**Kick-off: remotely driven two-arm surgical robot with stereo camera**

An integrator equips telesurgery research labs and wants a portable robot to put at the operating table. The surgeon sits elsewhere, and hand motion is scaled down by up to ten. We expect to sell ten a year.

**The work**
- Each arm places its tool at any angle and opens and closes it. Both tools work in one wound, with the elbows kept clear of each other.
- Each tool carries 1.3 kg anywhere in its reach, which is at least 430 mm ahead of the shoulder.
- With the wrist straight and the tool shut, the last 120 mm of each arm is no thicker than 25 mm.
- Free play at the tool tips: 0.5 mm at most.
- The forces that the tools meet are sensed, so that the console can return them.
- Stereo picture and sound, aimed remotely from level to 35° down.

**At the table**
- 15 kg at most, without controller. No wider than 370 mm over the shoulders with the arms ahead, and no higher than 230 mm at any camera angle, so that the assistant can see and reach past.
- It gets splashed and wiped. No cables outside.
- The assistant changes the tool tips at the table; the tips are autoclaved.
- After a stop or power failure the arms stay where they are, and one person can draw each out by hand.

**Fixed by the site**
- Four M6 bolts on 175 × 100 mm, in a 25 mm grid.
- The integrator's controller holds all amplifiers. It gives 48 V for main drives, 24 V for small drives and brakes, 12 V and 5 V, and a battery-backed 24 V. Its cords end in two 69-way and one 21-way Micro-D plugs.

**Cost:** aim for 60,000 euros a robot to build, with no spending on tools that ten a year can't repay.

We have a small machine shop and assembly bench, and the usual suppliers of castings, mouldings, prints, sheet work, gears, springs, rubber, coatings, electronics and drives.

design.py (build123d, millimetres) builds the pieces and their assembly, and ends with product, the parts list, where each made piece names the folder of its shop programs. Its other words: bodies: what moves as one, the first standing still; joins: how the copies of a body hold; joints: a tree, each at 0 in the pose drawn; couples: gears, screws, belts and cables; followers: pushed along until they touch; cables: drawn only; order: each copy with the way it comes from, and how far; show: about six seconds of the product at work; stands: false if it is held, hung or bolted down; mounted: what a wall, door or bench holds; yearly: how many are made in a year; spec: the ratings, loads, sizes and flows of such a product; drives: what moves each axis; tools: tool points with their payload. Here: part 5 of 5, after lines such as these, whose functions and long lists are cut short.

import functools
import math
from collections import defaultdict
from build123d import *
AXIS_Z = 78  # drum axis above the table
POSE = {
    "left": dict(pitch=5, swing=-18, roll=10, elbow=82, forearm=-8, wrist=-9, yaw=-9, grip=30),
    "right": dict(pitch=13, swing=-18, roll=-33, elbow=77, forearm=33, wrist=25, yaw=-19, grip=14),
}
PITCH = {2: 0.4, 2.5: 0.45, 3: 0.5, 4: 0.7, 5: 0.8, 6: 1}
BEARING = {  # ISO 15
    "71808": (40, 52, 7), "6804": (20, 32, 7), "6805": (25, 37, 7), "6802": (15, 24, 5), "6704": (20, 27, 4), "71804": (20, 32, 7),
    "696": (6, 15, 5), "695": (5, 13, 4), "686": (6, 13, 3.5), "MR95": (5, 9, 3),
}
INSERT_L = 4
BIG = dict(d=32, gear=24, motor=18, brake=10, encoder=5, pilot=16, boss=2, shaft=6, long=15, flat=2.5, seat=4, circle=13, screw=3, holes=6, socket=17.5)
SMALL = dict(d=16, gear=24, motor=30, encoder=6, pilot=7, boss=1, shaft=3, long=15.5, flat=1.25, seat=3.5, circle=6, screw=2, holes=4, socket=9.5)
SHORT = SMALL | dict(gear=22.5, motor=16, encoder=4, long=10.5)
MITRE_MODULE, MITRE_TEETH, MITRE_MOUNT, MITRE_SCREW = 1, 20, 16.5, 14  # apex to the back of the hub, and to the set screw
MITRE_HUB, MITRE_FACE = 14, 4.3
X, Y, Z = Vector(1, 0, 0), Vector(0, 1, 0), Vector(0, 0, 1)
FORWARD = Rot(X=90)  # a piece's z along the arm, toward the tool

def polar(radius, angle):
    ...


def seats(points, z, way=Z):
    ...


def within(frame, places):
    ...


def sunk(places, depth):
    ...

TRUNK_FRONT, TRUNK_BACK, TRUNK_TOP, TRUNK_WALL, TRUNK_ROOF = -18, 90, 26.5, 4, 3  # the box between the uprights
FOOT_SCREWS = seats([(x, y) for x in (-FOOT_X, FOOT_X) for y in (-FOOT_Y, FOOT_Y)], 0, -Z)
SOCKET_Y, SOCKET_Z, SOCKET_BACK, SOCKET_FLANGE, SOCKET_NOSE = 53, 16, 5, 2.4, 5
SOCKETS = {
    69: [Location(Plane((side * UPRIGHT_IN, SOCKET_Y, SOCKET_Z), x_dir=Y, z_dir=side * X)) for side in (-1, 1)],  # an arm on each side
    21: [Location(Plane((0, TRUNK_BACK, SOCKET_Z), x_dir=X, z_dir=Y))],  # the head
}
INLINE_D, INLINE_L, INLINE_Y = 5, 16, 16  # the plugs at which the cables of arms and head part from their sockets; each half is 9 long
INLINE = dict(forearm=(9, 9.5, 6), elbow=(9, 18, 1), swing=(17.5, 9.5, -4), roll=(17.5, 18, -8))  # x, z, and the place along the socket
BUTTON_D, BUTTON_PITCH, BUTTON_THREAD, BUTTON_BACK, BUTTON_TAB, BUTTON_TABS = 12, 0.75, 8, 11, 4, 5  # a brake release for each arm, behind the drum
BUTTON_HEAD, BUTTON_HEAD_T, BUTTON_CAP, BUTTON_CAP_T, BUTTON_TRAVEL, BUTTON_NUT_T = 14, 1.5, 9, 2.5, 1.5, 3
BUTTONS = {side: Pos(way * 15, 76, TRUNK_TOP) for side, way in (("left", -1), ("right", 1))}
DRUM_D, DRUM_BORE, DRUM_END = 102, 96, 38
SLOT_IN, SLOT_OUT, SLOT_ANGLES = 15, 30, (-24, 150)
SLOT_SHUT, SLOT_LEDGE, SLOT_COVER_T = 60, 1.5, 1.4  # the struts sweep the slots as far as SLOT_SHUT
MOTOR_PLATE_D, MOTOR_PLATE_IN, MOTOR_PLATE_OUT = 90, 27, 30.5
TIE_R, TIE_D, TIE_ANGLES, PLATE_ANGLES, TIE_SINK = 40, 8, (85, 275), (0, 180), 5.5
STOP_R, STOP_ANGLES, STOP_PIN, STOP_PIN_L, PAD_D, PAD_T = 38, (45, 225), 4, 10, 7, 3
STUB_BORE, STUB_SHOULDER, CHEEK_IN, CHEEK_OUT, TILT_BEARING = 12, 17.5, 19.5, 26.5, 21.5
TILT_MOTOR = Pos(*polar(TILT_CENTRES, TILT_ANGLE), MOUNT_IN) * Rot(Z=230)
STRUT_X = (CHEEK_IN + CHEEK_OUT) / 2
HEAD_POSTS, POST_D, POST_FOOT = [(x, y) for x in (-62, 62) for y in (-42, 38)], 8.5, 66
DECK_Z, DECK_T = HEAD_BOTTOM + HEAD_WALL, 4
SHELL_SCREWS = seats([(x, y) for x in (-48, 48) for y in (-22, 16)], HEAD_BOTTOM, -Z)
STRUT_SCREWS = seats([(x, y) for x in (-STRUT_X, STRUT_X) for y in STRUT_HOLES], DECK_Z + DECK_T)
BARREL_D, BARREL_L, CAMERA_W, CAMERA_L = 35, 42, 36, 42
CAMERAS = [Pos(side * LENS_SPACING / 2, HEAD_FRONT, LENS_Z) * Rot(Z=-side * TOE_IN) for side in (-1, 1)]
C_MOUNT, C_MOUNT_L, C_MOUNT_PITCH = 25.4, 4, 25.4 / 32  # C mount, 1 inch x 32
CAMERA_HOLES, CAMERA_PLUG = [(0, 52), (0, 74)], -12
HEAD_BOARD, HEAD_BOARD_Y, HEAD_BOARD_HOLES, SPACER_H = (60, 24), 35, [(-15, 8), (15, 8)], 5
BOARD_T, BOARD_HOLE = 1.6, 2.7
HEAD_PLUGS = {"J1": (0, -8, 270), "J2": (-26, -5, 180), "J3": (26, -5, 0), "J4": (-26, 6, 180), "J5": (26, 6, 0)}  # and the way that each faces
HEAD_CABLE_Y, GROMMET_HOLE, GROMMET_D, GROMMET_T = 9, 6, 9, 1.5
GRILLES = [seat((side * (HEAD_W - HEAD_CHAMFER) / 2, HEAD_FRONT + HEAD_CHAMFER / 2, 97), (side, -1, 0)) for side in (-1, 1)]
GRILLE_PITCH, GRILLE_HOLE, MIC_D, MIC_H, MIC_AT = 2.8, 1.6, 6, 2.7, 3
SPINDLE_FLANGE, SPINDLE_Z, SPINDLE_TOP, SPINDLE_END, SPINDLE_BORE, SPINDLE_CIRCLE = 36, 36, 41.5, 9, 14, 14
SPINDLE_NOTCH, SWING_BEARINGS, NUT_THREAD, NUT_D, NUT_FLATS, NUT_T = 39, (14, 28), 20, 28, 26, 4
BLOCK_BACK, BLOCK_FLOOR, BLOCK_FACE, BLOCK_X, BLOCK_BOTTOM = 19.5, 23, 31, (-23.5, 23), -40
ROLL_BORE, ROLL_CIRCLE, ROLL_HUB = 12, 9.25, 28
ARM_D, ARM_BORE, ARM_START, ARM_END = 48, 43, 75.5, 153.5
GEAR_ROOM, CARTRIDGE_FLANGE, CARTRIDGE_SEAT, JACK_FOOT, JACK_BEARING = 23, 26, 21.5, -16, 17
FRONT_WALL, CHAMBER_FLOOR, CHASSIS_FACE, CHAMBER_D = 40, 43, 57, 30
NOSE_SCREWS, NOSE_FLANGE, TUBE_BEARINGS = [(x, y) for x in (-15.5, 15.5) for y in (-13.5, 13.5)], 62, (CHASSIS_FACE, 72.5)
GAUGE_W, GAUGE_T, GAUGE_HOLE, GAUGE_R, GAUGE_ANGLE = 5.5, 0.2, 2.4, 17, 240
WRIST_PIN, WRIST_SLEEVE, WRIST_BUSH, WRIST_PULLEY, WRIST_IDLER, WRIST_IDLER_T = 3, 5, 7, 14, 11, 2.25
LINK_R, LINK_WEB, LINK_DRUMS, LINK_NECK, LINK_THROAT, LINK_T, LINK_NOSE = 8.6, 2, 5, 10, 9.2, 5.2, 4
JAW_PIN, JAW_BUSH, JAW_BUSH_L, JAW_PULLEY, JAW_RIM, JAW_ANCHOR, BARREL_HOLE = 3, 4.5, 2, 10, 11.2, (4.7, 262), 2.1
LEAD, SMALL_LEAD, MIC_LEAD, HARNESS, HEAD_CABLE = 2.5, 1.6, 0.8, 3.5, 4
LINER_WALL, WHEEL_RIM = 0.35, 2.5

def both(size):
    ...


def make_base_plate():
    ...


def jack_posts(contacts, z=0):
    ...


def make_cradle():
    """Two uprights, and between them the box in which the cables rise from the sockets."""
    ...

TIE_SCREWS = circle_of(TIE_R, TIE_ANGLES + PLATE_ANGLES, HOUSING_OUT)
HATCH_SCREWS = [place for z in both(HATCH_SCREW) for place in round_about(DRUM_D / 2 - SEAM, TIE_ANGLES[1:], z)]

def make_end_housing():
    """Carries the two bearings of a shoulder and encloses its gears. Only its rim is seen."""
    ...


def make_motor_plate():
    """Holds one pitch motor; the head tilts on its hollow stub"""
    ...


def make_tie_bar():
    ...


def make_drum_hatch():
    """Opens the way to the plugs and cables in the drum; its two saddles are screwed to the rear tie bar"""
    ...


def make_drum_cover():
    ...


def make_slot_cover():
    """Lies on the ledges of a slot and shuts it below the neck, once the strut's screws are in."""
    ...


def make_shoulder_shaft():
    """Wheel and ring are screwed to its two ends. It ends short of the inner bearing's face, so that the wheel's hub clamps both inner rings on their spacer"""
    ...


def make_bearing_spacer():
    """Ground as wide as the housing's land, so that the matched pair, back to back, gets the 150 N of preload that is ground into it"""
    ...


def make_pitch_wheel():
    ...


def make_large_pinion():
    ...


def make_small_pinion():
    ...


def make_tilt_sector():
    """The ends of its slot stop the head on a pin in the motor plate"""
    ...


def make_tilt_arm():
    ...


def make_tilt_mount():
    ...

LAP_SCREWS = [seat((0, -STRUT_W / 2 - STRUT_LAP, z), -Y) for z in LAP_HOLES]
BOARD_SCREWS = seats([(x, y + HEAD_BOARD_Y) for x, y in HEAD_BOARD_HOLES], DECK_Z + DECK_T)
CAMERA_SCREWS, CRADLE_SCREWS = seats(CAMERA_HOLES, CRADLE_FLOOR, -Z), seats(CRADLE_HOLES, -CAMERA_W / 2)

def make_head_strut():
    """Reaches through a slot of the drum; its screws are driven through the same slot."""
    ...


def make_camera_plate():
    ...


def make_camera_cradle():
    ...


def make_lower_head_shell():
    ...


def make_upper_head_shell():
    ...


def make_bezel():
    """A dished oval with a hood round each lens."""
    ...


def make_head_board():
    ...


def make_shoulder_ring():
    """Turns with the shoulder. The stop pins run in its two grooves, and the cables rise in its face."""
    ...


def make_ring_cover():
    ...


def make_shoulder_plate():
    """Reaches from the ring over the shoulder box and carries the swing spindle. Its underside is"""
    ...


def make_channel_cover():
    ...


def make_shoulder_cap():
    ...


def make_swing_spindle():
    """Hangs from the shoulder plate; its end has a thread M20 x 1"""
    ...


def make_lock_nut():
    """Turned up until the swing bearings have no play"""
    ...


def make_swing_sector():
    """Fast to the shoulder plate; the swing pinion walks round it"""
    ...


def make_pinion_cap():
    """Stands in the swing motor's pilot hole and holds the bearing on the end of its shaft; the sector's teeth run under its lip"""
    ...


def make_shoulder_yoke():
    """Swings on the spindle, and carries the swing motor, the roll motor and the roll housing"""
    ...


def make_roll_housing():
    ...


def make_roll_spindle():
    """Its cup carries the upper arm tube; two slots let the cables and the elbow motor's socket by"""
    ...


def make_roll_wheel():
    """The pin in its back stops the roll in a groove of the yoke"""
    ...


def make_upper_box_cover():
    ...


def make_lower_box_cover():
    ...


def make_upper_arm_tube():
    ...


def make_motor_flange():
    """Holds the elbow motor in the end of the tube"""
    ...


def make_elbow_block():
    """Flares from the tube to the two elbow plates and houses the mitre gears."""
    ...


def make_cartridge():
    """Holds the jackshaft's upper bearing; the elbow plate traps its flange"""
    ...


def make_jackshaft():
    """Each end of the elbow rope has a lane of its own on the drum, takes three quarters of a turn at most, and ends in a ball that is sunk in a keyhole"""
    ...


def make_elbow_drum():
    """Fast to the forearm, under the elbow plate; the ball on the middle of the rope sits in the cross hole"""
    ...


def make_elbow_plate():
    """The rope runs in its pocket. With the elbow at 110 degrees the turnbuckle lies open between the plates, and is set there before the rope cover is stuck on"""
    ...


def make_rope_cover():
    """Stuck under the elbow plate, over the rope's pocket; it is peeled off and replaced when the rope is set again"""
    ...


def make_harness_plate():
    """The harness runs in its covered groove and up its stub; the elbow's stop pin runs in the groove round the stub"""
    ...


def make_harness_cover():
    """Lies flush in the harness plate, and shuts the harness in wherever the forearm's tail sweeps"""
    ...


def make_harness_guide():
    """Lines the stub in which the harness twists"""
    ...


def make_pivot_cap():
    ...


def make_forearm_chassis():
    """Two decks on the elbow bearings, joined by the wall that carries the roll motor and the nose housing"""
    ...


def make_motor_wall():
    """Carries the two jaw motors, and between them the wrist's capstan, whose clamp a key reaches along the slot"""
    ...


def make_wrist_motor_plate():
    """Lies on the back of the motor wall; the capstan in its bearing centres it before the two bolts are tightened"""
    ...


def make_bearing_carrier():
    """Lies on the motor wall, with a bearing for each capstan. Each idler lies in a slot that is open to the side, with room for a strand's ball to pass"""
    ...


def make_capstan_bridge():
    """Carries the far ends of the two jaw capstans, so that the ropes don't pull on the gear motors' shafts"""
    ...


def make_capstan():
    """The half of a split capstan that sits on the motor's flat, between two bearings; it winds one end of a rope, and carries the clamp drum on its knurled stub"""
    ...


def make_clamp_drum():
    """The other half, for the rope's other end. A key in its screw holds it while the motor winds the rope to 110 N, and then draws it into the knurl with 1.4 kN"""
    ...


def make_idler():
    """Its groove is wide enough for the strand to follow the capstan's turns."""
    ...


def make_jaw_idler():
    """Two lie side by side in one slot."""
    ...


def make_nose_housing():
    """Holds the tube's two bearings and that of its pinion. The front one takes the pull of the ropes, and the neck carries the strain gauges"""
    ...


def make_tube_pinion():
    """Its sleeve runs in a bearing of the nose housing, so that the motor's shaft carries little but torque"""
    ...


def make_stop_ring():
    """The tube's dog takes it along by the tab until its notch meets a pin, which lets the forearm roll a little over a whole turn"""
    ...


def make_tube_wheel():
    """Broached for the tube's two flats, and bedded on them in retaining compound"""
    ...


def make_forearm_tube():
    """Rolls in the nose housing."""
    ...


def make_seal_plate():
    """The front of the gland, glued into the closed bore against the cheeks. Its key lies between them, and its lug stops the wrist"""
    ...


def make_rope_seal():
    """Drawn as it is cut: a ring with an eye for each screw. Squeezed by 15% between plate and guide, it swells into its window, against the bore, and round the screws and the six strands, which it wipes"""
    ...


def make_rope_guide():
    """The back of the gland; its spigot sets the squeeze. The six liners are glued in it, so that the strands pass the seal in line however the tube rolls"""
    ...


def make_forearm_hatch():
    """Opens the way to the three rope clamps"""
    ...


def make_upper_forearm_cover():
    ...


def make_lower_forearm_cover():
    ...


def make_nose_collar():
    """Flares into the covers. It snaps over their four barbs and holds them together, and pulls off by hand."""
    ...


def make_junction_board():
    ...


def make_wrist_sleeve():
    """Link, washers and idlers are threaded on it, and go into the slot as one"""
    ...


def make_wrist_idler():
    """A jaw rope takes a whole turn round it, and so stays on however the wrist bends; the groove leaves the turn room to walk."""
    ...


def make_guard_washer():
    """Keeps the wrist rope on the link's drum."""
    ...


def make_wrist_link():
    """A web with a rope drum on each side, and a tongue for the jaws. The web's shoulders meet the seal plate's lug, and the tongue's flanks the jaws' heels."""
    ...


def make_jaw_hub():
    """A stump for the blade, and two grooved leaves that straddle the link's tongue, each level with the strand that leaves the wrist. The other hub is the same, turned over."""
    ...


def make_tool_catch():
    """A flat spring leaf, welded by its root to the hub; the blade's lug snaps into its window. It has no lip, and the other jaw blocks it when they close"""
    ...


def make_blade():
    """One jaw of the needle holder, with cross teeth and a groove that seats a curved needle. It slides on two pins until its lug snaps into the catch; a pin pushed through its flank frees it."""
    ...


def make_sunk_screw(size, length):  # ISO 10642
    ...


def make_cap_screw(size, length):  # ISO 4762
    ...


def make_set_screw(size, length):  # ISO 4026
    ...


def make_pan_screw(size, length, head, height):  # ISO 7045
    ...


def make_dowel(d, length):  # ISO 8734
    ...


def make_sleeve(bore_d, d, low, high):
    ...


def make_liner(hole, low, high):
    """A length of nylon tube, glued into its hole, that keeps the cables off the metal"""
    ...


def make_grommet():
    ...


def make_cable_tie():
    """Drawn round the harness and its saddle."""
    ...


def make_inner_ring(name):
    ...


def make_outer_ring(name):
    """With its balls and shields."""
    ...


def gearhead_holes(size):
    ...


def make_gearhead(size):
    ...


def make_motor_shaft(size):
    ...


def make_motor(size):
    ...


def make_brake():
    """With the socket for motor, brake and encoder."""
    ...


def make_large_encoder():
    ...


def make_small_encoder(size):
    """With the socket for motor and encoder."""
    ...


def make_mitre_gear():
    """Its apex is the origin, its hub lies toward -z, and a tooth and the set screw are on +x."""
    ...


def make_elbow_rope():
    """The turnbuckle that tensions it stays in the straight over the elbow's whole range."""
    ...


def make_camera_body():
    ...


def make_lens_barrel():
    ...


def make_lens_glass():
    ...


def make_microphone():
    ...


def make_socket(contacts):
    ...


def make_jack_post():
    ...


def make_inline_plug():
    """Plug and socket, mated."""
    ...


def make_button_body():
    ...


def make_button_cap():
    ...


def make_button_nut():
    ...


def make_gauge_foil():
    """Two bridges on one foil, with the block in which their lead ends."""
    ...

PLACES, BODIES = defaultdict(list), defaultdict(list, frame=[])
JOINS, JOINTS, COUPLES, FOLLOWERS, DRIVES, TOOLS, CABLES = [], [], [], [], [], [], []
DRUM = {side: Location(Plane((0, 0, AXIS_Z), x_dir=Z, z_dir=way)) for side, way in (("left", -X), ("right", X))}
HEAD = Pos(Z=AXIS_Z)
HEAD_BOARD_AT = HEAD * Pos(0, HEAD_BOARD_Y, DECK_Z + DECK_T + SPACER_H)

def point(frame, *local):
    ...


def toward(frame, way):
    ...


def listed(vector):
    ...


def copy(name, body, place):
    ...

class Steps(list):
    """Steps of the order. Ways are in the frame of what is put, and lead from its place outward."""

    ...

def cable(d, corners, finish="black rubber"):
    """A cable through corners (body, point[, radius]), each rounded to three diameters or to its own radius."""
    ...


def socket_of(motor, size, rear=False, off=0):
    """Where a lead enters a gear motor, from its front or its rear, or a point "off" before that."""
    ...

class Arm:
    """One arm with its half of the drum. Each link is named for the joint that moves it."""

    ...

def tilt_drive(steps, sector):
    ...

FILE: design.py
def head():
    steps, top = Steps(), Steps()
    steps.fit("Lower head shell", "tilt", HEAD)
    plate = steps.fit("Camera plate", "tilt", HEAD, 35 * Z)
    steps.fit("Grommet", "tilt", HEAD * Pos(0, HEAD_CABLE_Y, DECK_Z + GROMMET_T), 35 * Z, snap=plate)
    steps.screws("Sunk screw M3x6", "tilt", HEAD, SHELL_SCREWS)
    steps.each("Head strut", "tilt", [HEAD * Pos(X=x) for x in both(STRUT_X)], -35 * Z)
    steps.screws("Sunk screw M3x12", "tilt", HEAD, STRUT_SCREWS)
    steps.fit("Bezel", "tilt", HEAD, 35 * Z)
    for side, camera in zip(DRUM, within(HEAD, CAMERAS)):
        cradle = Steps()
        cradle.fit("Camera cradle", "tilt", camera)
        cradle.move([copy(part, "tilt", camera) for part in ("Camera body", "Lens barrel", "Lens glass")], camera, 10 * Z)
        cradle.screws("Sunk screw M3x8", "tilt", camera, CAMERA_SCREWS)
        steps.group(f"{side} camera", cradle, camera, 13 * Y, 55 * Z)
        steps.screws("Cap screw M3x8", "tilt", camera, CRADLE_SCREWS)
    steps.each("Spacer", "tilt", within(HEAD, BOARD_SCREWS), 45 * Z)
    steps.fit("Head board", "tilt", HEAD_BOARD_AT, 45 * Z)
    steps.screws("Cap screw M2.5x10", "tilt", HEAD, sunk(BOARD_SCREWS, -SPACER_H - BOARD_T))
    shell = top.fit("Upper head shell", "tilt", HEAD)
    top.each("Insert M3", "tilt", within(HEAD, seats(HEAD_POSTS, POST_FOOT, -Z)), 10 * Z, press=shell)
    for mic in sunk(within(HEAD, GRILLES), MIC_AT):
        top.fit("Microphone", "tilt", mic, -4 * Z, toward(mic.inverse(), -45 * Z), glue=shell)
    steps.group("upper head shell", top, HEAD, 55 * Z)
    steps.screws("Cap screw M3x8", "tilt", HEAD, seats(HEAD_POSTS, POST_FOOT - 4, -Z))
    return steps


def wire_head():
    def plug(name, off=0):
        x, y, way = HEAD_PLUGS[name]
        return point(HEAD_BOARD_AT, Vector(x, y, BOARD_T + 2.2) + Vector(polar(3 + off, way)))

    inlet = TRUNK_BACK - SOCKET_BACK
    cable(HEAD_CABLE, [("frame", Vector(0, y, SOCKET_Z)) for y in (inlet, INLINE_Y + INLINE_L)])
    rising = [Vector(0, INLINE_Y, SOCKET_Z), Vector(0, 0, SOCKET_Z), Vector(0, 0, AXIS_Z)]
    cable(HEAD_CABLE, [("frame", at) for at in rising] + [("tilt", at) for at in (point(HEAD, 0, HEAD_CABLE_Y, DRUM_D / 2 - 10), plug("J1", 15), plug("J1"))])
    motor = DRUM["right"] * TILT_MOTOR
    cable(SMALL_LEAD, [("frame", at) for at in (Vector(-4, inlet, SOCKET_Z), Vector(-4, 3, SOCKET_Z), Vector(-4, 3, AXIS_Z - 6), socket_of(motor, SHORT, off=16), socket_of(motor, SHORT))])
    for side, camera, grille, lens, mic in zip((-1, 1), within(HEAD, CAMERAS), within(HEAD, GRILLES), ("J2", "J3"), ("J4", "J5")):
        back = BARREL_L + CAMERA_L + 2
        cable(LEAD, [("tilt", at) for at in (point(camera, 0, back, CAMERA_PLUG), point(camera, 0, back + 10.5, CAMERA_PLUG), plug(lens))])
        for up, finish in ((0.6, "red plastic"), (-0.6, "black rubber")):
            along = [point(HEAD, side * x, y, z) for x, y, z in ((72, -32, 90), (70, 16, 76), (48, HEAD_BOARD_Y, 72))]
            way = [point(grille, 0, 0, -MIC_AT - MIC_H), point(grille, 0, 0, -MIC_AT - MIC_H - 4), *along, plug(mic, 8), plug(mic)]
            cable(MIC_LEAD, [("tilt", at + up * Z) for at in way], finish)


def build():
    steps, stand, arms = Steps(), Steps(), [Arm(side) for side in DRUM]
    left, right = arms
    halves = [arm.pitch_drive() for arm in arms]
    steps += halves[1]
    tilt_drive(steps, right.lever)
    steps.each("Tie bar", "frame", [right.drum * Rot(Z=angle) * Pos(X=TIE_R) for angle in TIE_ANGLES], -70 * Z)
    steps.group("left pitch drive", halves[0], left.drum, 70 * Z)
    for arm in (right, left):
        if arm is left:
            drum_cover = steps.fit("Drum cover", "frame", right.drum, -90 * Z)
        steps.group(f"{arm.side} end housing", arm.end_housing(), arm.drum, 15 * Z)
        heads = sunk(TIE_SCREWS, TIE_SINK)
        steps.screws("Cap screw M4x20", "frame", arm.drum, heads[:2])
        steps.screws("Cap screw M4x12", "frame", arm.drum, heads[2:])
    for arm in arms:
        arm.mount(steps)
        arm.wire()
        arm.string()
    steps.group("head", head(), HEAD, 45 * Z)
    steps.screws("Cap screw M3x10", "tilt", HEAD, [Pos(X=x) * place for x in both(STRUT_X) for place in LAP_SCREWS])
    for z in both((SLOT_IN + SLOT_OUT) / 2):
        steps.fit("Slot cover", "frame", right.drum * Pos(Z=z), Vector(polar(30, (SLOT_SHUT + SLOT_ANGLES[1]) / 2)), glue=drum_cover)
    wire_head()
    stand.fit("Cradle", "frame", Location())
    for side, place in BUTTONS.items():
        release = f"{side} brake release"
        stand.move([copy("Button body", "frame", place), copy("Button cap", release, place)], place, 25 * Z)
        stand.fit("Button nut", "frame", place, -20 * Z)
        JOINTS.append({"name": release, "type": "slide", "on": "frame", "moves": release, "at": listed(place.position), "axis": listed(-Z), "range": [0, BUTTON_TRAVEL], "holds_by": "hand"})
    for name, (contacts, places) in zip(("Socket", "Head socket"), SOCKETS.items()):
        stand.each(name, "frame", places, 12 * Z)
        stand.each("Jack post", "frame", [place * hole for place in places for hole in jack_posts(contacts, SOCKET_FLANGE)], 10 * Z)
    steps.group("cradle", stand, Location(), -20 * Z)
    steps.fit("Lead plug", "frame", Pos(0, INLINE_Y + INLINE_L, SOCKET_Z) * FORWARD, -20 * Y)
    for name, (x, z, _) in sorted(INLINE.items(), key=lambda lane: -lane[1][1]):
        steps.each("Harness plug" if name == "forearm" else "Lead plug", "frame", [Pos(side * x, INLINE_Y + INLINE_L, z) * FORWARD for side in (-1, 1)], -20 * Y)
    steps.fit("Base plate", "frame", Location(), -10 * Z)
    steps.screws("Sunk screw M5x40", "frame", Location(), FOOT_SCREWS)
    steps.fit("Drum hatch", "frame", right.drum, Vector(polar(45, TIE_ANGLES[1])))
    steps.screws("Sunk screw M3x12", "frame", right.drum, HATCH_SCREWS)
    return list(steps)


ORDER = build()

if __name__ == "__main__":
    assembly = Compound(children=[
        *[place * piece for piece in [make_base_plate()] for place in PLACES["Base plate"]],  # Base plate
        *[place * piece for piece in [make_cradle()] for place in PLACES["Cradle"]],  # Cradle
        *[place * piece for piece in [make_end_housing()] for place in PLACES["End housing"]],  # End housing
        *[place * piece for piece in [make_motor_plate()] for place in PLACES["Motor plate"]],  # Motor plate
        *[place * piece for piece in [make_tie_bar()] for place in PLACES["Tie bar"]],  # Tie bar
        *[place * piece for piece in [make_drum_hatch()] for place in PLACES["Drum hatch"]],  # Drum hatch
        *[place * piece for piece in [make_drum_cover()] for place in PLACES["Drum cover"]],  # Drum cover
        *[place * piece for piece in [make_slot_cover()] for place in PLACES["Slot cover"]],  # Slot cover
        *[place * piece for piece in [make_shoulder_shaft()] for place in PLACES["Shoulder shaft"]],  # Shoulder shaft
        *[place * piece for piece in [make_bearing_spacer()] for place in PLACES["Bearing spacer"]],  # Bearing spacer
        *[place * piece for piece in [make_pitch_wheel()] for place in PLACES["Pitch wheel"]],  # Pitch wheel
        *[place * piece for piece in [make_large_pinion()] for place in PLACES["Large pinion"]],  # Large pinion
        *[place * piece for piece in [make_small_pinion()] for place in PLACES["Small pinion"]],  # Small pinion
        *[place * piece for piece in [make_tilt_sector()] for place in PLACES["Tilt sector"]],  # Tilt sector
        *[place * piece for piece in [make_tilt_arm()] for place in PLACES["Tilt arm"]],  # Tilt arm
        *[place * piece for piece in [make_tilt_mount()] for place in PLACES["Tilt mount"]],  # Tilt mount
        *[place * piece for piece in [make_head_strut()] for place in PLACES["Head strut"]],  # Head strut
        *[place * piece for piece in [make_camera_plate()] for place in PLACES["Camera plate"]],  # Camera plate
        *[place * piece for piece in [make_camera_cradle()] for place in PLACES["Camera cradle"]],  # Camera cradle
        *[place * piece for piece in [make_lower_head_shell()] for place in PLACES["Lower head shell"]],  # Lower head shell
        *[place * piece for piece in [make_upper_head_shell()] for place in PLACES["Upper head shell"]],  # Upper head shell
        *[place * piece for piece in [make_bezel()] for place in PLACES["Bezel"]],  # Bezel
        *[place * piece for piece in [make_head_board()] for place in PLACES["Head board"]],  # Head board
        *[place * piece for piece in [make_shoulder_ring()] for place in PLACES["Shoulder ring"]],  # Shoulder ring
        *[place * piece for piece in [make_ring_cover()] for place in PLACES["Ring cover"]],  # Ring cover
        *[place * piece for piece in [make_shoulder_plate()] for place in PLACES["Shoulder plate"]],  # Shoulder plate
        *[place * piece for piece in [make_channel_cover()] for place in PLACES["Channel cover"]],  # Channel cover
        *[place * piece for piece in [make_shoulder_cap()] for place in PLACES["Shoulder cap"]],  # Shoulder cap
        *[place * piece for piece in [make_swing_spindle()] for place in PLACES["Swing spindle"]],  # Swing spindle
        *[place * piece for piece in [make_lock_nut()] for place in PLACES["Lock nut"]],  # Lock nut
        *[place * piece for piece in [make_swing_sector()] for place in PLACES["Swing sector"]],  # Swing sector
        *[place * piece for piece in [make_pinion_cap()] for place in PLACES["Pinion cap"]],  # Pinion cap
        *[place * piece for piece in [make_shoulder_yoke()] for place in PLACES["Shoulder yoke"]],  # Shoulder yoke
        *[place * piece for piece in [make_roll_housing()] for place in PLACES["Roll housing"]],  # Roll housing
        *[place * piece for piece in [make_roll_spindle()] for place in PLACES["Roll spindle"]],  # Roll spindle
        *[place * piece for piece in [make_roll_wheel()] for place in PLACES["Roll wheel"]],  # Roll wheel
        *[place * piece for piece in [make_upper_box_cover()] for place in PLACES["Upper box cover"]],  # Upper box cover
        *[place * piece for piece in [make_lower_box_cover()] for place in PLACES["Lower box cover"]],  # Lower box cover
        *[place * piece for piece in [make_upper_arm_tube()] for place in PLACES["Upper arm tube"]],  # Upper arm tube
        *[place * piece for piece in [make_motor_flange()] for place in PLACES["Motor flange"]],  # Motor flange
        *[place * piece for piece in [make_elbow_block()] for place in PLACES["Elbow block"]],  # Elbow block
        *[place * piece for piece in [make_cartridge()] for place in PLACES["Cartridge"]],  # Cartridge
        *[place * piece for piece in [make_jackshaft()] for place in PLACES["Jackshaft"]],  # Jackshaft

        *[place * piece for piece in [make_elbow_drum()] for place in PLACES["Elbow drum"]],  # Elbow drum
        *[place * piece for piece in [make_elbow_plate()] for place in PLACES["Elbow plate"]],  # Elbow plate
        *[place * piece for piece in [make_rope_cover()] for place in PLACES["Rope cover"]],  # Rope cover
        *[place * piece for piece in [make_harness_plate()] for place in PLACES["Harness plate"]],  # Harness plate
        *[place * piece for piece in [make_harness_cover()] for place in PLACES["Harness cover"]],  # Harness cover
        *[place * piece for piece in [make_harness_guide()] for place in PLACES["Harness guide"]],  # Harness guide
        *[place * piece for piece in [make_pivot_cap()] for place in PLACES["Pivot cap"]],  # Pivot cap
        *[place * piece for piece in [make_forearm_chassis()] for place in PLACES["Forearm chassis"]],  # Forearm chassis
        *[place * piece for piece in [make_motor_wall()] for place in PLACES["Motor wall"]],  # Motor wall
        *[place * piece for piece in [make_wrist_motor_plate()] for place in PLACES["Wrist motor plate"]],  # Wrist motor plate
        *[place * piece for piece in [make_bearing_carrier()] for place in PLACES["Bearing carrier"]],  # Bearing carrier
        *[place * piece for piece in [make_capstan_bridge()] for place in PLACES["Capstan bridge"]],  # Capstan bridge
        *[place * piece for piece in [make_capstan()] for place in PLACES["Capstan"]],  # Capstan
        *[place * piece for piece in [make_clamp_drum()] for place in PLACES["Clamp drum"]],  # Clamp drum
        *[place * piece for piece in [make_idler()] for place in PLACES["Idler"]],  # Idler
        *[place * piece for piece in [make_jaw_idler()] for place in PLACES["Jaw idler"]],  # Jaw idler
        *[place * piece for piece in [make_nose_housing()] for place in PLACES["Nose housing"]],  # Nose housing
        *[place * piece for piece in [make_tube_pinion()] for place in PLACES["Tube pinion"]],  # Tube pinion
        *[place * piece for piece in [make_stop_ring()] for place in PLACES["Stop ring"]],  # Stop ring
        *[place * piece for piece in [make_tube_wheel()] for place in PLACES["Tube wheel"]],  # Tube wheel
        *[place * piece for piece in [make_forearm_tube()] for place in PLACES["Forearm tube"]],  # Forearm tube
        *[place * piece for piece in [make_seal_plate()] for place in PLACES["Seal plate"]],  # Seal plate
        *[place * piece for piece in [make_rope_seal()] for place in PLACES["Rope seal"]],  # Rope seal
        *[place * piece for piece in [make_rope_guide()] for place in PLACES["Rope guide"]],  # Rope guide
        *[place * piece for piece in [make_forearm_hatch()] for place in PLACES["Forearm hatch"]],  # Forearm hatch
        *[place * piece for piece in [make_upper_forearm_cover()] for place in PLACES["Upper forearm cover"]],  # Upper forearm cover
        *[place * piece for piece in [make_lower_forearm_cover()] for place in PLACES["Lower forearm cover"]],  # Lower forearm cover
        *[place * piece for piece in [make_nose_collar()] for place in PLACES["Nose collar"]],  # Nose collar
        *[place * piece for piece in [make_junction_board()] for place in PLACES["Junction board"]],  # Junction board
        *[place * piece for piece in [make_wrist_sleeve()] for place in PLACES["Wrist sleeve"]],  # Wrist sleeve
        *[place * piece for piece in [make_wrist_idler()] for place in PLACES["Wrist idler"]],  # Wrist idler
        *[place * piece for piece in [make_guard_washer()] for place in PLACES["Guard washer"]],  # Guard washer
        *[place * piece for piece in [make_wrist_link()] for place in PLACES["Wrist link"]],  # Wrist link
        *[place * piece for piece in [make_jaw_hub()] for place in PLACES["Jaw hub"]],  # Jaw hub
        *[place * piece for piece in [make_tool_catch()] for place in PLACES["Tool catch"]],  # Tool catch
        *[place * piece for piece in [make_blade()] for place in PLACES["Blade"]],  # Blade
        *[place * piece for piece in [make_inner_ring("MR95")] for place in PLACES["Bearing MR95 inner ring"]],  # Bearing MR95 inner ring
        *[place * piece for piece in [make_outer_ring("MR95")] for place in PLACES["Bearing MR95 outer ring"]],  # Bearing MR95 outer ring
        *[place * piece for piece in [make_inner_ring("686")] for place in PLACES["Bearing 686 inner ring"]],  # Bearing 686 inner ring
        *[place * piece for piece in [make_outer_ring("686")] for place in PLACES["Bearing 686 outer ring"]],  # Bearing 686 outer ring
        *[place * piece for piece in [make_inner_ring("695")] for place in PLACES["Bearing 695 inner ring"]],  # Bearing 695 inner ring
        *[place * piece for piece in [make_outer_ring("695")] for place in PLACES["Bearing 695 outer ring"]],  # Bearing 695 outer ring
        *[place * piece for piece in [make_inner_ring("696")] for place in PLACES["Bearing 696 inner ring"]],  # Bearing 696 inner ring
        *[place * piece for piece in [make_outer_ring("696")] for place in PLACES["Bearing 696 outer ring"]],  # Bearing 696 outer ring
        *[place * piece for piece in [make_inner_ring("6704")] for place in PLACES["Bearing 6704 inner ring"]],  # Bearing 6704 inner ring
        *[place * piece for piece in [make_outer_ring("6704")] for place in PLACES["Bearing 6704 outer ring"]],  # Bearing 6704 outer ring
        *[place * piece for piece in [make_inner_ring("6802")] for place in PLACES["Bearing 6802 inner ring"]],  # Bearing 6802 inner ring
        *[place * piece for piece in [make_outer_ring("6802")] for place in PLACES["Bearing 6802 outer ring"]],  # Bearing 6802 outer ring
        *[place * piece for piece in [make_inner_ring("6804")] for place in PLACES["Bearing 6804 inner ring"]],  # Bearing 6804 inner ring
        *[place * piece for piece in [make_outer_ring("6804")] for place in PLACES["Bearing 6804 outer ring"]],  # Bearing 6804 outer ring
        *[place * piece for piece in [make_inner_ring("6805")] for place in PLACES["Bearing 6805 inner ring"]],  # Bearing 6805 inner ring
        *[place * piece for piece in [make_outer_ring("6805")] for place in PLACES["Bearing 6805 outer ring"]],  # Bearing 6805 outer ring
        *[place * piece for piece in [make_inner_ring("71808")] for place in PLACES["Bearing 71808 inner ring"]],  # Bearing 71808 inner ring
        *[place * piece for piece in [make_outer_ring("71808")] for place in PLACES["Bearing 71808 outer ring"]],  # Bearing 71808 outer ring
        *[place * piece for piece in [make_inner_ring("71804")] for place in PLACES["Bearing 71804 inner ring"]],  # Bearing 71804 inner ring
        *[place * piece for piece in [make_outer_ring("71804")] for place in PLACES["Bearing 71804 outer ring"]],  # Bearing 71804 outer ring
        *[place * piece for piece in [make_button_body()] for place in PLACES["Button body"]],  # Button body
        *[place * piece for piece in [make_button_cap()] for place in PLACES["Button cap"]],  # Button cap
        *[place * piece for piece in [make_button_nut()] for place in PLACES["Button nut"]],  # Button nut
        *[place * piece for piece in [make_cable_tie()] for place in PLACES["Cable tie"]],  # Cable tie
        *[place * piece for piece in [make_camera_body()] for place in PLACES["Camera body"]],  # Camera body
        *[place * piece for piece in [make_elbow_rope()] for place in PLACES["Elbow rope"]],  # Elbow rope
        *[place * piece for piece in [make_gauge_foil()] for place in PLACES["Gauge foil"]],  # Gauge foil
        *[place * piece for piece in [make_liner(GAUGE_HOLE, FRONT_WALL - 0.5, NOSE_FLANGE + 0.5)] for place in PLACES["Gauge liner"]],  # Gauge liner
        *[place * piece for piece in [make_grommet()] for place in PLACES["Grommet"]],  # Grommet
        *[place * piece for piece in [make_inline_plug()] for place in PLACES["Harness plug"]],  # Harness plug
        *[place * piece for piece in [make_socket(21)] for place in PLACES["Head socket"]],  # Head socket
        *[place * piece for piece in [make_sleeve(2.5, 3.5, -INSERT_L, 0)] for place in PLACES["Insert M2.5"]],  # Insert M2.5
        *[place * piece for piece in [make_sleeve(3, 4, -INSERT_L, 0)] for place in PLACES["Insert M3"]],  # Insert M3
        *[place * piece for piece in [make_jack_post()] for place in PLACES["Jack post"]],  # Jack post
        *[place * piece for piece in [make_sleeve(JAW_PIN + 0.03, JAW_BUSH, -JAW_BUSH_L, 0)] for place in PLACES["Jaw bush"]],  # Jaw bush
        *[place * piece for piece in [make_brake()] for place in PLACES["Large brake"]],  # Large brake
        *[place * piece for piece in [make_large_encoder()] for place in PLACES["Large encoder"]],  # Large encoder
        *[place * piece for piece in [make_gearhead(BIG)] for place in PLACES["Large gearhead"]],  # Large gearhead
        *[place * piece for piece in [make_motor(BIG)] for place in PLACES["Large motor"]],  # Large motor
        *[place * piece for piece in [make_motor_shaft(BIG)] for place in PLACES["Large motor shaft"]],  # Large motor shaft
        *[place * piece for piece in [make_inline_plug()] for place in PLACES["Lead plug"]],  # Lead plug
        *[place * piece for piece in [make_lens_barrel()] for place in PLACES["Lens barrel"]],  # Lens barrel
        *[place * piece for piece in [make_lens_glass()] for place in PLACES["Lens glass"]],  # Lens glass
        *[place * piece for piece in [make_microphone()] for place in PLACES["Microphone"]],  # Microphone
        *[place * piece for piece in [make_mitre_gear()] for place in PLACES["Mitre gear"]],  # Mitre gear
        *[place * piece for piece in [make_liner(ROLL_BORE - WHEEL_RIM, BLOCK_BACK - 0.5, ARM_START - 1)] for place in PLACES["Roll liner"]],  # Roll liner
        *[place * piece for piece in [make_sleeve(6.05, 8, 0, JACK_BEARING - MITRE_MOUNT)] for place in PLACES["Shim"]],  # Shim
        *[place * piece for piece in [make_small_encoder(SMALL)] for place in PLACES["Small encoder"]],  # Small encoder
        *[place * piece for piece in [make_gearhead(SMALL)] for place in PLACES["Small gearhead"]],  # Small gearhead
        *[place * piece for piece in [make_motor(SMALL)] for place in PLACES["Small motor"]],  # Small motor
        *[place * piece for piece in [make_motor_shaft(SMALL)] for place in PLACES["Small motor shaft"]],  # Small motor shaft
        *[place * piece for piece in [make_socket(69)] for place in PLACES["Socket"]],  # Socket
        *[place * piece for piece in [make_sleeve(2.7, 5, 0, SPACER_H)] for place in PLACES["Spacer"]],  # Spacer
        *[place * piece for piece in [make_sleeve(STOP_PIN, PAD_D, 0, PAD_T)] for place in PLACES["Stop pad"]],  # Stop pad
        *[place * piece for piece in [make_liner(STUB_BORE, TILT_BEARING - 0.5, MOTOR_PLATE_OUT + 0.3)] for place in PLACES["Stub liner"]],  # Stub liner
        *[place * piece for piece in [make_liner(SPINDLE_BORE, SPINDLE_END - 0.5, SPINDLE_NOTCH)] for place in PLACES["Swing liner"]],  # Swing liner
        *[place * piece for piece in [make_small_encoder(SHORT)] for place in PLACES["Tilt encoder"]],  # Tilt encoder
        *[place * piece for piece in [make_gearhead(SHORT)] for place in PLACES["Tilt gearhead"]],  # Tilt gearhead
        *[place * piece for piece in [make_motor(SHORT)] for place in PLACES["Tilt motor"]],  # Tilt motor
        *[place * piece for piece in [make_motor_shaft(SHORT)] for place in PLACES["Tilt motor shaft"]],  # Tilt motor shaft
        *[place * piece for piece in [make_sleeve(WRIST_SLEEVE + 0.01, WRIST_BUSH, *both(LINK_DRUMS / 2))] for place in PLACES["Wrist bush"]],  # Wrist bush
        *[place * piece for piece in [make_dowel(2.5, 8)] for place in PLACES["Dowel 2.5x8"]],  # Dowel 2.5x8
        *[place * piece for piece in [make_dowel(2.5, 12)] for place in PLACES["Dowel 2.5x12"]],  # Dowel 2.5x12
        *[place * piece for piece in [make_dowel(3, 8)] for place in PLACES["Dowel 3x8"]],  # Dowel 3x8
        *[place * piece for piece in [make_dowel(3, 16)] for place in PLACES["Dowel 3x16"]],  # Dowel 3x16
        *[place * piece for piece in [make_dowel(3, 18)] for place in PLACES["Dowel 3x18"]],  # Dowel 3x18
        *[place * piece for piece in [make_dowel(3, 20)] for place in PLACES["Dowel 3x20"]],  # Dowel 3x20
        *[place * piece for piece in [make_dowel(3, 28)] for place in PLACES["Dowel 3x28"]],  # Dowel 3x28
        *[place * piece for piece in [make_dowel(4, 10)] for place in PLACES["Dowel 4x10"]],  # Dowel 4x10
        *[place * piece for piece in [make_cap_screw(2, 8)] for place in PLACES["Cap screw M2x8"]],  # Cap screw M2x8
        *[place * piece for piece in [make_cap_screw(2, 10)] for place in PLACES["Cap screw M2x10"]],  # Cap screw M2x10
        *[place * piece for piece in [make_cap_screw(2.5, 10)] for place in PLACES["Cap screw M2.5x10"]],  # Cap screw M2.5x10
        *[place * piece for piece in [make_cap_screw(2.5, 20)] for place in PLACES["Cap screw M2.5x20"]],  # Cap screw M2.5x20
        *[place * piece for piece in [make_cap_screw(3, 8)] for place in PLACES["Cap screw M3x8"]],  # Cap screw M3x8
        *[place * piece for piece in [make_cap_screw(3, 10)] for place in PLACES["Cap screw M3x10"]],  # Cap screw M3x10
        *[place * piece for piece in [make_cap_screw(3, 14)] for place in PLACES["Cap screw M3x14"]],  # Cap screw M3x14
        *[place * piece for piece in [make_cap_screw(3, 30)] for place in PLACES["Cap screw M3x30"]],  # Cap screw M3x30
        *[place * piece for piece in [make_cap_screw(4, 12)] for place in PLACES["Cap screw M4x12"]],  # Cap screw M4x12
        *[place * piece for piece in [make_cap_screw(4, 14)] for place in PLACES["Cap screw M4x14"]],  # Cap screw M4x14
        *[place * piece for piece in [make_cap_screw(4, 20)] for place in PLACES["Cap screw M4x20"]],  # Cap screw M4x20
        *[place * piece for piece in [make_pan_screw(2.5, 5, 5, 2.1)] for place in PLACES["Pan screw M2.5x5"]],  # Pan screw M2.5x5
        *[place * piece for piece in [make_set_screw(3, 4)] for place in PLACES["Set screw M3x4"]],  # Set screw M3x4
        *[place * piece for piece in [make_sunk_screw(2, 4)] for place in PLACES["Sunk screw M2x4"]],  # Sunk screw M2x4
        *[place * piece for piece in [make_sunk_screw(2, 6)] for place in PLACES["Sunk screw M2x6"]],  # Sunk screw M2x6
        *[place * piece for piece in [make_sunk_screw(2, 8)] for place in PLACES["Sunk screw M2x8"]],  # Sunk screw M2x8
        *[place * piece for piece in [make_sunk_screw(2.5, 6)] for place in PLACES["Sunk screw M2.5x6"]],  # Sunk screw M2.5x6
        *[place * piece for piece in [make_sunk_screw(2.5, 8)] for place in PLACES["Sunk screw M2.5x8"]],  # Sunk screw M2.5x8
        *[place * piece for piece in [make_sunk_screw(2.5, 10)] for place in PLACES["Sunk screw M2.5x10"]],  # Sunk screw M2.5x10
        *[place * piece for piece in [make_sunk_screw(2.5, 12)] for place in PLACES["Sunk screw M2.5x12"]],  # Sunk screw M2.5x12
        *[place * piece for piece in [make_sunk_screw(3, 6)] for place in PLACES["Sunk screw M3x6"]],  # Sunk screw M3x6
        *[place * piece for piece in [make_sunk_screw(3, 8)] for place in PLACES["Sunk screw M3x8"]],  # Sunk screw M3x8
        *[place * piece for piece in [make_sunk_screw(3, 10)] for place in PLACES["Sunk screw M3x10"]],  # Sunk screw M3x10
        *[place * piece for piece in [make_sunk_screw(3, 12)] for place in PLACES["Sunk screw M3x12"]],  # Sunk screw M3x12
        *[place * piece for piece in [make_sunk_screw(3, 16)] for place in PLACES["Sunk screw M3x16"]],  # Sunk screw M3x16
        *[place * piece for piece in [make_sunk_screw(3, 20)] for place in PLACES["Sunk screw M3x20"]],  # Sunk screw M3x20
        *[place * piece for piece in [make_sunk_screw(5, 40)] for place in PLACES["Sunk screw M5x40"]],  # Sunk screw M5x40
    ])

BEIGE, BLACK = "#d9b382 paint", "black paint"
MADE = {
    ("steel C45", "blackened steel"): ["Motor plate", "Tie bar"],
    ("steel C45", BLACK): ["Base plate", "Cradle"],
    ("steel C45", BEIGE): ["End housing"],
    ("alloy steel 42CrMo4", "blackened steel"): ["Tube wheel", "Tilt sector", "Jackshaft"],
    ("case-hardening steel 16MnCr5", "blackened steel"): ["Pitch wheel", "Swing sector", "Roll wheel", "Large pinion", "Small pinion", "Tube pinion"],
    ("stainless steel 303", "stainless steel"): ["Shoulder shaft", "Shoulder ring", "Shoulder plate", "Swing spindle", "Lock nut", "Roll spindle", "Capstan", "Wrist sleeve", "Wrist link", "Seal plate", "Bearing spacer"],
    ("stainless steel 304", "stainless steel"): ["Stop ring", "Guard washer"],
    ("stainless steel 17-4PH", "stainless steel"): ["Jaw hub"],  # the bar is bought aged, H1025
    ("stainless steel 420", "stainless steel"): ["Blade"],
    ("stainless spring steel 301", "stainless steel"): ["Tool catch"],
    ("aluminium 6061-T6", "black anodised aluminium"): ["Tilt arm", "Tilt mount", "Head strut"],
    ("aluminium 6061-T6", "aluminium"): [
        "Camera plate", "Camera cradle", "Upper arm tube", "Motor flange", "Elbow block", "Cartridge", "Elbow plate", "Harness plate", "Pivot cap", "Forearm tube", "Rope guide",
    ],
    ("aluminium 7075-T6", "aluminium"): [
        "Shoulder yoke", "Pinion cap", "Roll housing", "Elbow drum", "Forearm chassis", "Motor wall", "Wrist motor plate", "Bearing carrier", "Capstan bridge", "Nose housing", "Clamp drum",
    ],
    ("aluminium 5052-H32", "aluminium"): ["Ring cover", "Channel cover", "Harness cover", "Rope cover"],
    ("phosphor bronze", "bronze"): ["Idler", "Jaw idler", "Wrist idler"],
    ("silicone", "black rubber"): ["Rope seal"],
    ("PA12", BEIGE): [
        "Drum cover", "Drum hatch", "Lower head shell", "Upper head shell", "Shoulder cap", "Upper box cover", "Lower box cover",
        "Upper forearm cover", "Lower forearm cover", "Forearm hatch", "Nose collar",
    ],
    ("PA12", BLACK): ["Bezel", "Slot cover"],
    ("PA12", "white plastic"): ["Harness guide"],
    ("FR4", "green plastic"): ["Head board", "Junction board"],
}
STANDARD = {"Sunk screw": "ISO10642", "Cap screw": "ISO4762", "Set screw": "ISO4026", "Pan screw": "ISO7045"}
UNITS = {
    "Large": "strain wave gear motor 32 mm, size 8, 100:1, brushless 48 V 40 mN m with thermistor, 24 V power-off brake and multi-turn absolute encoder",
    "Small": "planetary gear motor 16 mm, coreless 24 V 7.5 mN m, gearbox 216:1, with encoder",
    "Tilt": "planetary gear motor 16 mm, coreless 24 V 2 mN m, gearbox 246:1, with encoder",
    "Camera": "HD camera 12 V 2 W with C-mount lens",
    "Button": "panel push button 12 mm, short body, momentary, flush, 36 V 2 A, IP65",
    "71808": "angular contact bearing 40 x 52 x 7, 25 degrees, 4 kN, matched in pairs for preload",
    "6704": "thin section bearing 20 x 27 x 4, radial, 0.7 kN",
    "71804": "angular contact bearing 20 x 32 x 7, 25 degrees, 3 kN",
    "686": "miniature ball bearing 6 x 13 x 3.5, open, radial, 0.44 kN",
    "MR95": "miniature ball bearing 5 x 9 x 3, radial, 0.17 kN",
}


def thread(size, start, end, male=False, pitch=None):
    return {"male": male, "d": size, "pitch": pitch or PITCH[size], "from": list(start), "to": list(end)}


def bought(name, material, finish, grams, **more):
    return {"bought": UNITS.get(name, name), "material": material, "finish": finish, "grams": grams, **more}


PIECES = {name: {"folder": name.lower().replace(" ", "_"), "material": material, "finish": finish} for (material, finish), names in MADE.items() for name in names}
PIECES["Swing spindle"]["threads"] = [thread(NUT_THREAD, (0, 0, SPINDLE_END), (0, 0, SWING_BEARINGS[0] - 1), True, 1)]
PIECES["Tool catch"]["flexible"] = True
PIECES["Lock nut"]["threads"] = [thread(NUT_THREAD, (0, 0, SWING_BEARINGS[0] - NUT_T), (0, 0, SWING_BEARINGS[0]), False, 1)]
PIECES |= {name: {"bought": f"{standard} {name.split()[-1]}", "finish": "stainless steel"} for name in PLACES for kind, standard in STANDARD.items() if name.startswith(kind)}
PIECES["Cap screw M2x8"]["finish"] = "blackened steel"  # the rope clamps' screws are of class 12.9, with a locking patch
for name in (name for name in PLACES if name.startswith("Dowel")):
    d, length = name.split()[-1].split("x")
    PIECES[name] = bought(f"hardened dowel pin {d} m6 x {length}, stainless, ISO 8734", "hardened stainless steel", "ground steel", round(0.006 * float(d) ** 2 * float(length), 1))
PIECES |= {f"Insert M{size}": {"bought": f"INSERT M{size}x{INSERT_L}"} for size in (2.5, 3)}
for number in BEARING:
    for ring, share in (("inner", 0.4), ("outer", 0.6)):
        PIECES[f"Bearing {number} {ring} ring"] = bought(number, "bearing steel", "ground steel", share * {"71808": 32, "6704": 6, "71804": 18, "686": 1.9, "MR95": 0.6}[number]) if number in UNITS else {"bought": f"BEARING {number}"}
for kind, size, grams in (("Large", BIG, (120, 75, 15, 5)), ("Small", SMALL, (28, 32, 4, 1)), ("Tilt", SHORT, (30, 15, 3, 1))):
    holes = [thread(size["screw"], (*at, 0), (*at, -2 * size["screw"] - 1)) for at in gearhead_holes(size)]
    PIECES[f"{kind} gearhead"] = bought(kind, "steel", "blackened steel", grams[0], threads=holes)
    PIECES[f"{kind} motor"] = bought(kind, "steel", "black paint", grams[1])
    PIECES[f"{kind} encoder"] = bought(kind, "plastic", "dark grey plastic", grams[2])
    PIECES[f"{kind} motor shaft"] = bought(kind, "steel", "ground steel", grams[3])
LENS_THREAD = C_MOUNT, (0, BARREL_L, 0), (0, BARREL_L + C_MOUNT_L, 0)
PIECES |= {
    "Large brake": bought("Large", "steel", "blackened steel", 45),
    "Mitre gear": bought("mitre gear, module 1, 20 teeth, bore 6, case-hardened", "steel", "steel", 11, threads=[thread(3, (BIG["shaft"] / 2, 0, -MITRE_SCREW), (MITRE_HUB / 2, 0, -MITRE_SCREW))]),
    "Elbow rope": bought("tungsten wire rope 1.2 mm, 19 x 19, 2.2 kN, with three swaged balls and a turnbuckle M2", "tungsten", "dark grey steel", 6, flexible=True),
    "Gauge foil": bought("semiconductor strain gauges, two full bridges of 350 ohms on one polyimide foil", "polyimide", "amber plastic", 0.2, flexible=True),
    "Camera body": bought("Camera", "aluminium", "dark grey paint", 80, threads=[thread(3, (*at, -CAMERA_W / 2), (*at, 6 - CAMERA_W / 2)) for at in CAMERA_HOLES] + [thread(*LENS_THREAD, False, C_MOUNT_PITCH)]),
    "Lens barrel": bought("Camera", "aluminium", BLACK, 70, threads=[thread(*LENS_THREAD, True, C_MOUNT_PITCH)]),
    "Lens glass": bought("Camera", "glass", "#15151f plastic", 4),
    "Microphone": bought("electret microphone capsule 6 x 2.7, 2 to 10 V", "aluminium", "aluminium", 0.3),
    "Socket": bought("Micro-D connector, 69 contacts, panel, 150 V 3 A", "aluminium", "nickel", 7),
    "Head socket": bought("Micro-D connector, 21 contacts, panel, 150 V 3 A", "aluminium", "nickel", 3),
    "Jack post": bought("jack post M2 for Micro-D connectors", "stainless steel", "stainless steel", 0.4, threads=[thread(2, (0, 0, 0), (0, 0, -6), True)]),
    "Lead plug": bought("in-line micro circular plug and socket 5 mm, 12 contacts, keyed, 60 V 3 A", "brass", "nickel", 1.5),
    "Harness plug": bought("in-line nano circular plug and socket 5 mm, 28 contacts, keyed, 60 V 1 A", "brass", "nickel", 1.5),
    "Button body": bought("Button", "stainless steel 304", "stainless steel", 4, threads=[thread(BUTTON_D, (0, 0, 0), (0, 0, -BUTTON_THREAD), True, BUTTON_PITCH)]),
    "Button cap": bought("Button", "stainless steel 304", "stainless steel", 0.8),
    "Button nut": bought("Button", "brass", "nickel", 1.1, threads=[thread(BUTTON_D, (0, 0, -TRUNK_ROOF), (0, 0, -TRUNK_ROOF - BUTTON_NUT_T), False, BUTTON_PITCH)]),
    "Wrist bush": bought("wrapped composite bush 5 x 7 x 5, stainless, lined with PTFE", "stainless steel", "stainless steel", 0.7),
    "Jaw bush": bought("plain bush 3 x 4.5 x 2, bearing-grade PEEK", "PEEK", "black plastic", 0.03),
    "Stop pad": bought("rubber sleeve 4 x 7 x 3", "rubber", "black rubber", 0.1),
    **{
        f"{where} liner": bought(f"nylon tube {d} x {LINER_WALL}", "nylon", "white plastic", grams)
        for where, d, grams in (("Stub", STUB_BORE, 0.2), ("Swing", SPINDLE_BORE, 0.5), ("Roll", ROLL_BORE - WHEEL_RIM, 0.6), ("Gauge", GAUGE_HOLE, 0.06))
    },
    "Grommet": bought("rubber grommet for a 6 mm hole, 6 x 4, 1.5 mm panel", "rubber", "black rubber", 0.23, flexible=True),
    "Cable tie": bought("nylon cable tie, 2.5 wide", "nylon", "white plastic", 0.3),
    "Shim": bought("shim washer 6 x 8 x 0.5", "steel", "steel", 0.1),
    "Spacer": bought("round spacer M2.5 x 5, plain, outside 5", "aluminium", "aluminium", 0.15),
}


def move(seconds, tilt, left, right):
    angles = {f"{side} {name}": angle for side, arm in zip(POSE, (left, right)) for name, angle in zip(POSE[side], arm)}
    return {"move": angles | {"tilt": tilt}, "seconds": seconds}


product = {
    "name": "Two-arm surgical robot with stereo head",
    "yearly": 10,
    "pieces": PIECES,
    "bodies": dict(BODIES),
    "joins": JOINS,
    # The ranges are the controller's, with a stop just beyond each end. After power-up the nine small drives find their zero against these stops, at low current:
    # the tilt and the forearm's roll on their pins, the wrist link's shoulders on the seal plate's lug, and each jaw's heel, opening, on a flank of the link's tongue.
    "joints": JOINTS,
    "couples": COUPLES,
    "followers": FOLLOWERS,
    "drives": DRIVES,
    "tools": TOOLS,
    # Supplies, amplifiers and stop button are in the controller's own case; its three cords plug into the stand.
    #   48 V, 10 A: eight brushless amplifiers, 0.8 A rated and 1 A peak each.
    #   24 V, 8 A: nine brush amplifiers, 0.45 A rated and 0.65 A peak each, and eight brake outputs of 0.15 A.
    #   12 V, 0.75 A: the head board, which fuses it for two cameras of 2 W and makes 5 V for two microphones.
    #   5 V, 1.5 A: seventeen encoders, each read by the amplifier of its motor, and four gauge bridges.
    #   The stop button opens two contactors in series in the 48 V and the 24 V rail: the motors go dead and the brakes close.
    #   24 V reserve, from a battery that is kept charged and that neither the stop button nor the mains switch cuts: it runs through each arm's release button
    #   in the stand, and four diodes, to that arm's brakes (0.6 A). While the button is held, the other hand draws the arm out of the wound; let go, it locks again.
    # Left and right socket, 58 of 69 contacts: two wires to the release button, four 2.5 mm leads of nine wires, to the pitch, swing, roll and elbow units (three phases, brake,
    #   and the encoder's supply and bus, which also reads the thermistor), and the 3.5 mm harness, twenty loose wires in a braided sleeve, to J1 of the
    #   junction board. From there, 1.6 mm leads (motor, 5 V, A and B) run from J2 to the wrist motor, from J3 and J4 to the jaw motors, and from J5 to
    #   the forearm's roll motor. J6 goes to the gauges, whose two amplified signals tell the force across the tube; that along it is read from the currents.
    # Rear socket, 16 of 21 contacts: a 1.6 mm lead to the tilt motor and its encoder, and the 4 mm cable, which parts at a plug in the trunk, to J1 of the head board.
    #   From there, J2 and J3 go to the cameras, J4 and J5 to the microphones.
    # The cords' screens earth the stand through the sockets' shells; the paint is masked where metal pieces meet.
    # The twelve 0.7 mm strands are tungsten rope, 19 x 37, that breaks at 750 N; set to 110 N, they carry 215 N at peak and don't go slack.
    # Down the forearm tube each runs in a greased PEEK liner, 1.6 x 1: when the tube rolls, the liners twist round each other and the strands never touch.
    "cables": CABLES,
    "order": ORDER,
    "show": [
        move(1, 25, (-12, -17, 0, 14, -60, 10, 10, 8), (9, -16, 6, 14, -40, -20, 15, 22)),
        move(1, 25, (1, -10, -5, 0, -95, 25, 0, -28), (1, -14, 10, 8, -40, -20, 15, 22)),
        move(1.6, 25, (-2, -7, -5, 4, 90, 25, 0, -28), (3, -9, 5, 7, -20, -30, 15, 22)),
        move(0.8, 25, (-1, -13, -8, 7, 90, 10, 0, 0), (3, 0, 0, 2, 0, -40, 20, -12)),
        move(1, 10, (-14, -19, 8, 17, 30, 0, -15, 0), (16, -29, 15, 23, 60, 0, 30, -12)),
        move(1, 0, (0,) * 8, (0,) * 8),
    ],
    "stands": False,
    "mounted": ["Base plate-1"],
    "spec": {"grams": 15000, "volts": 48},
}
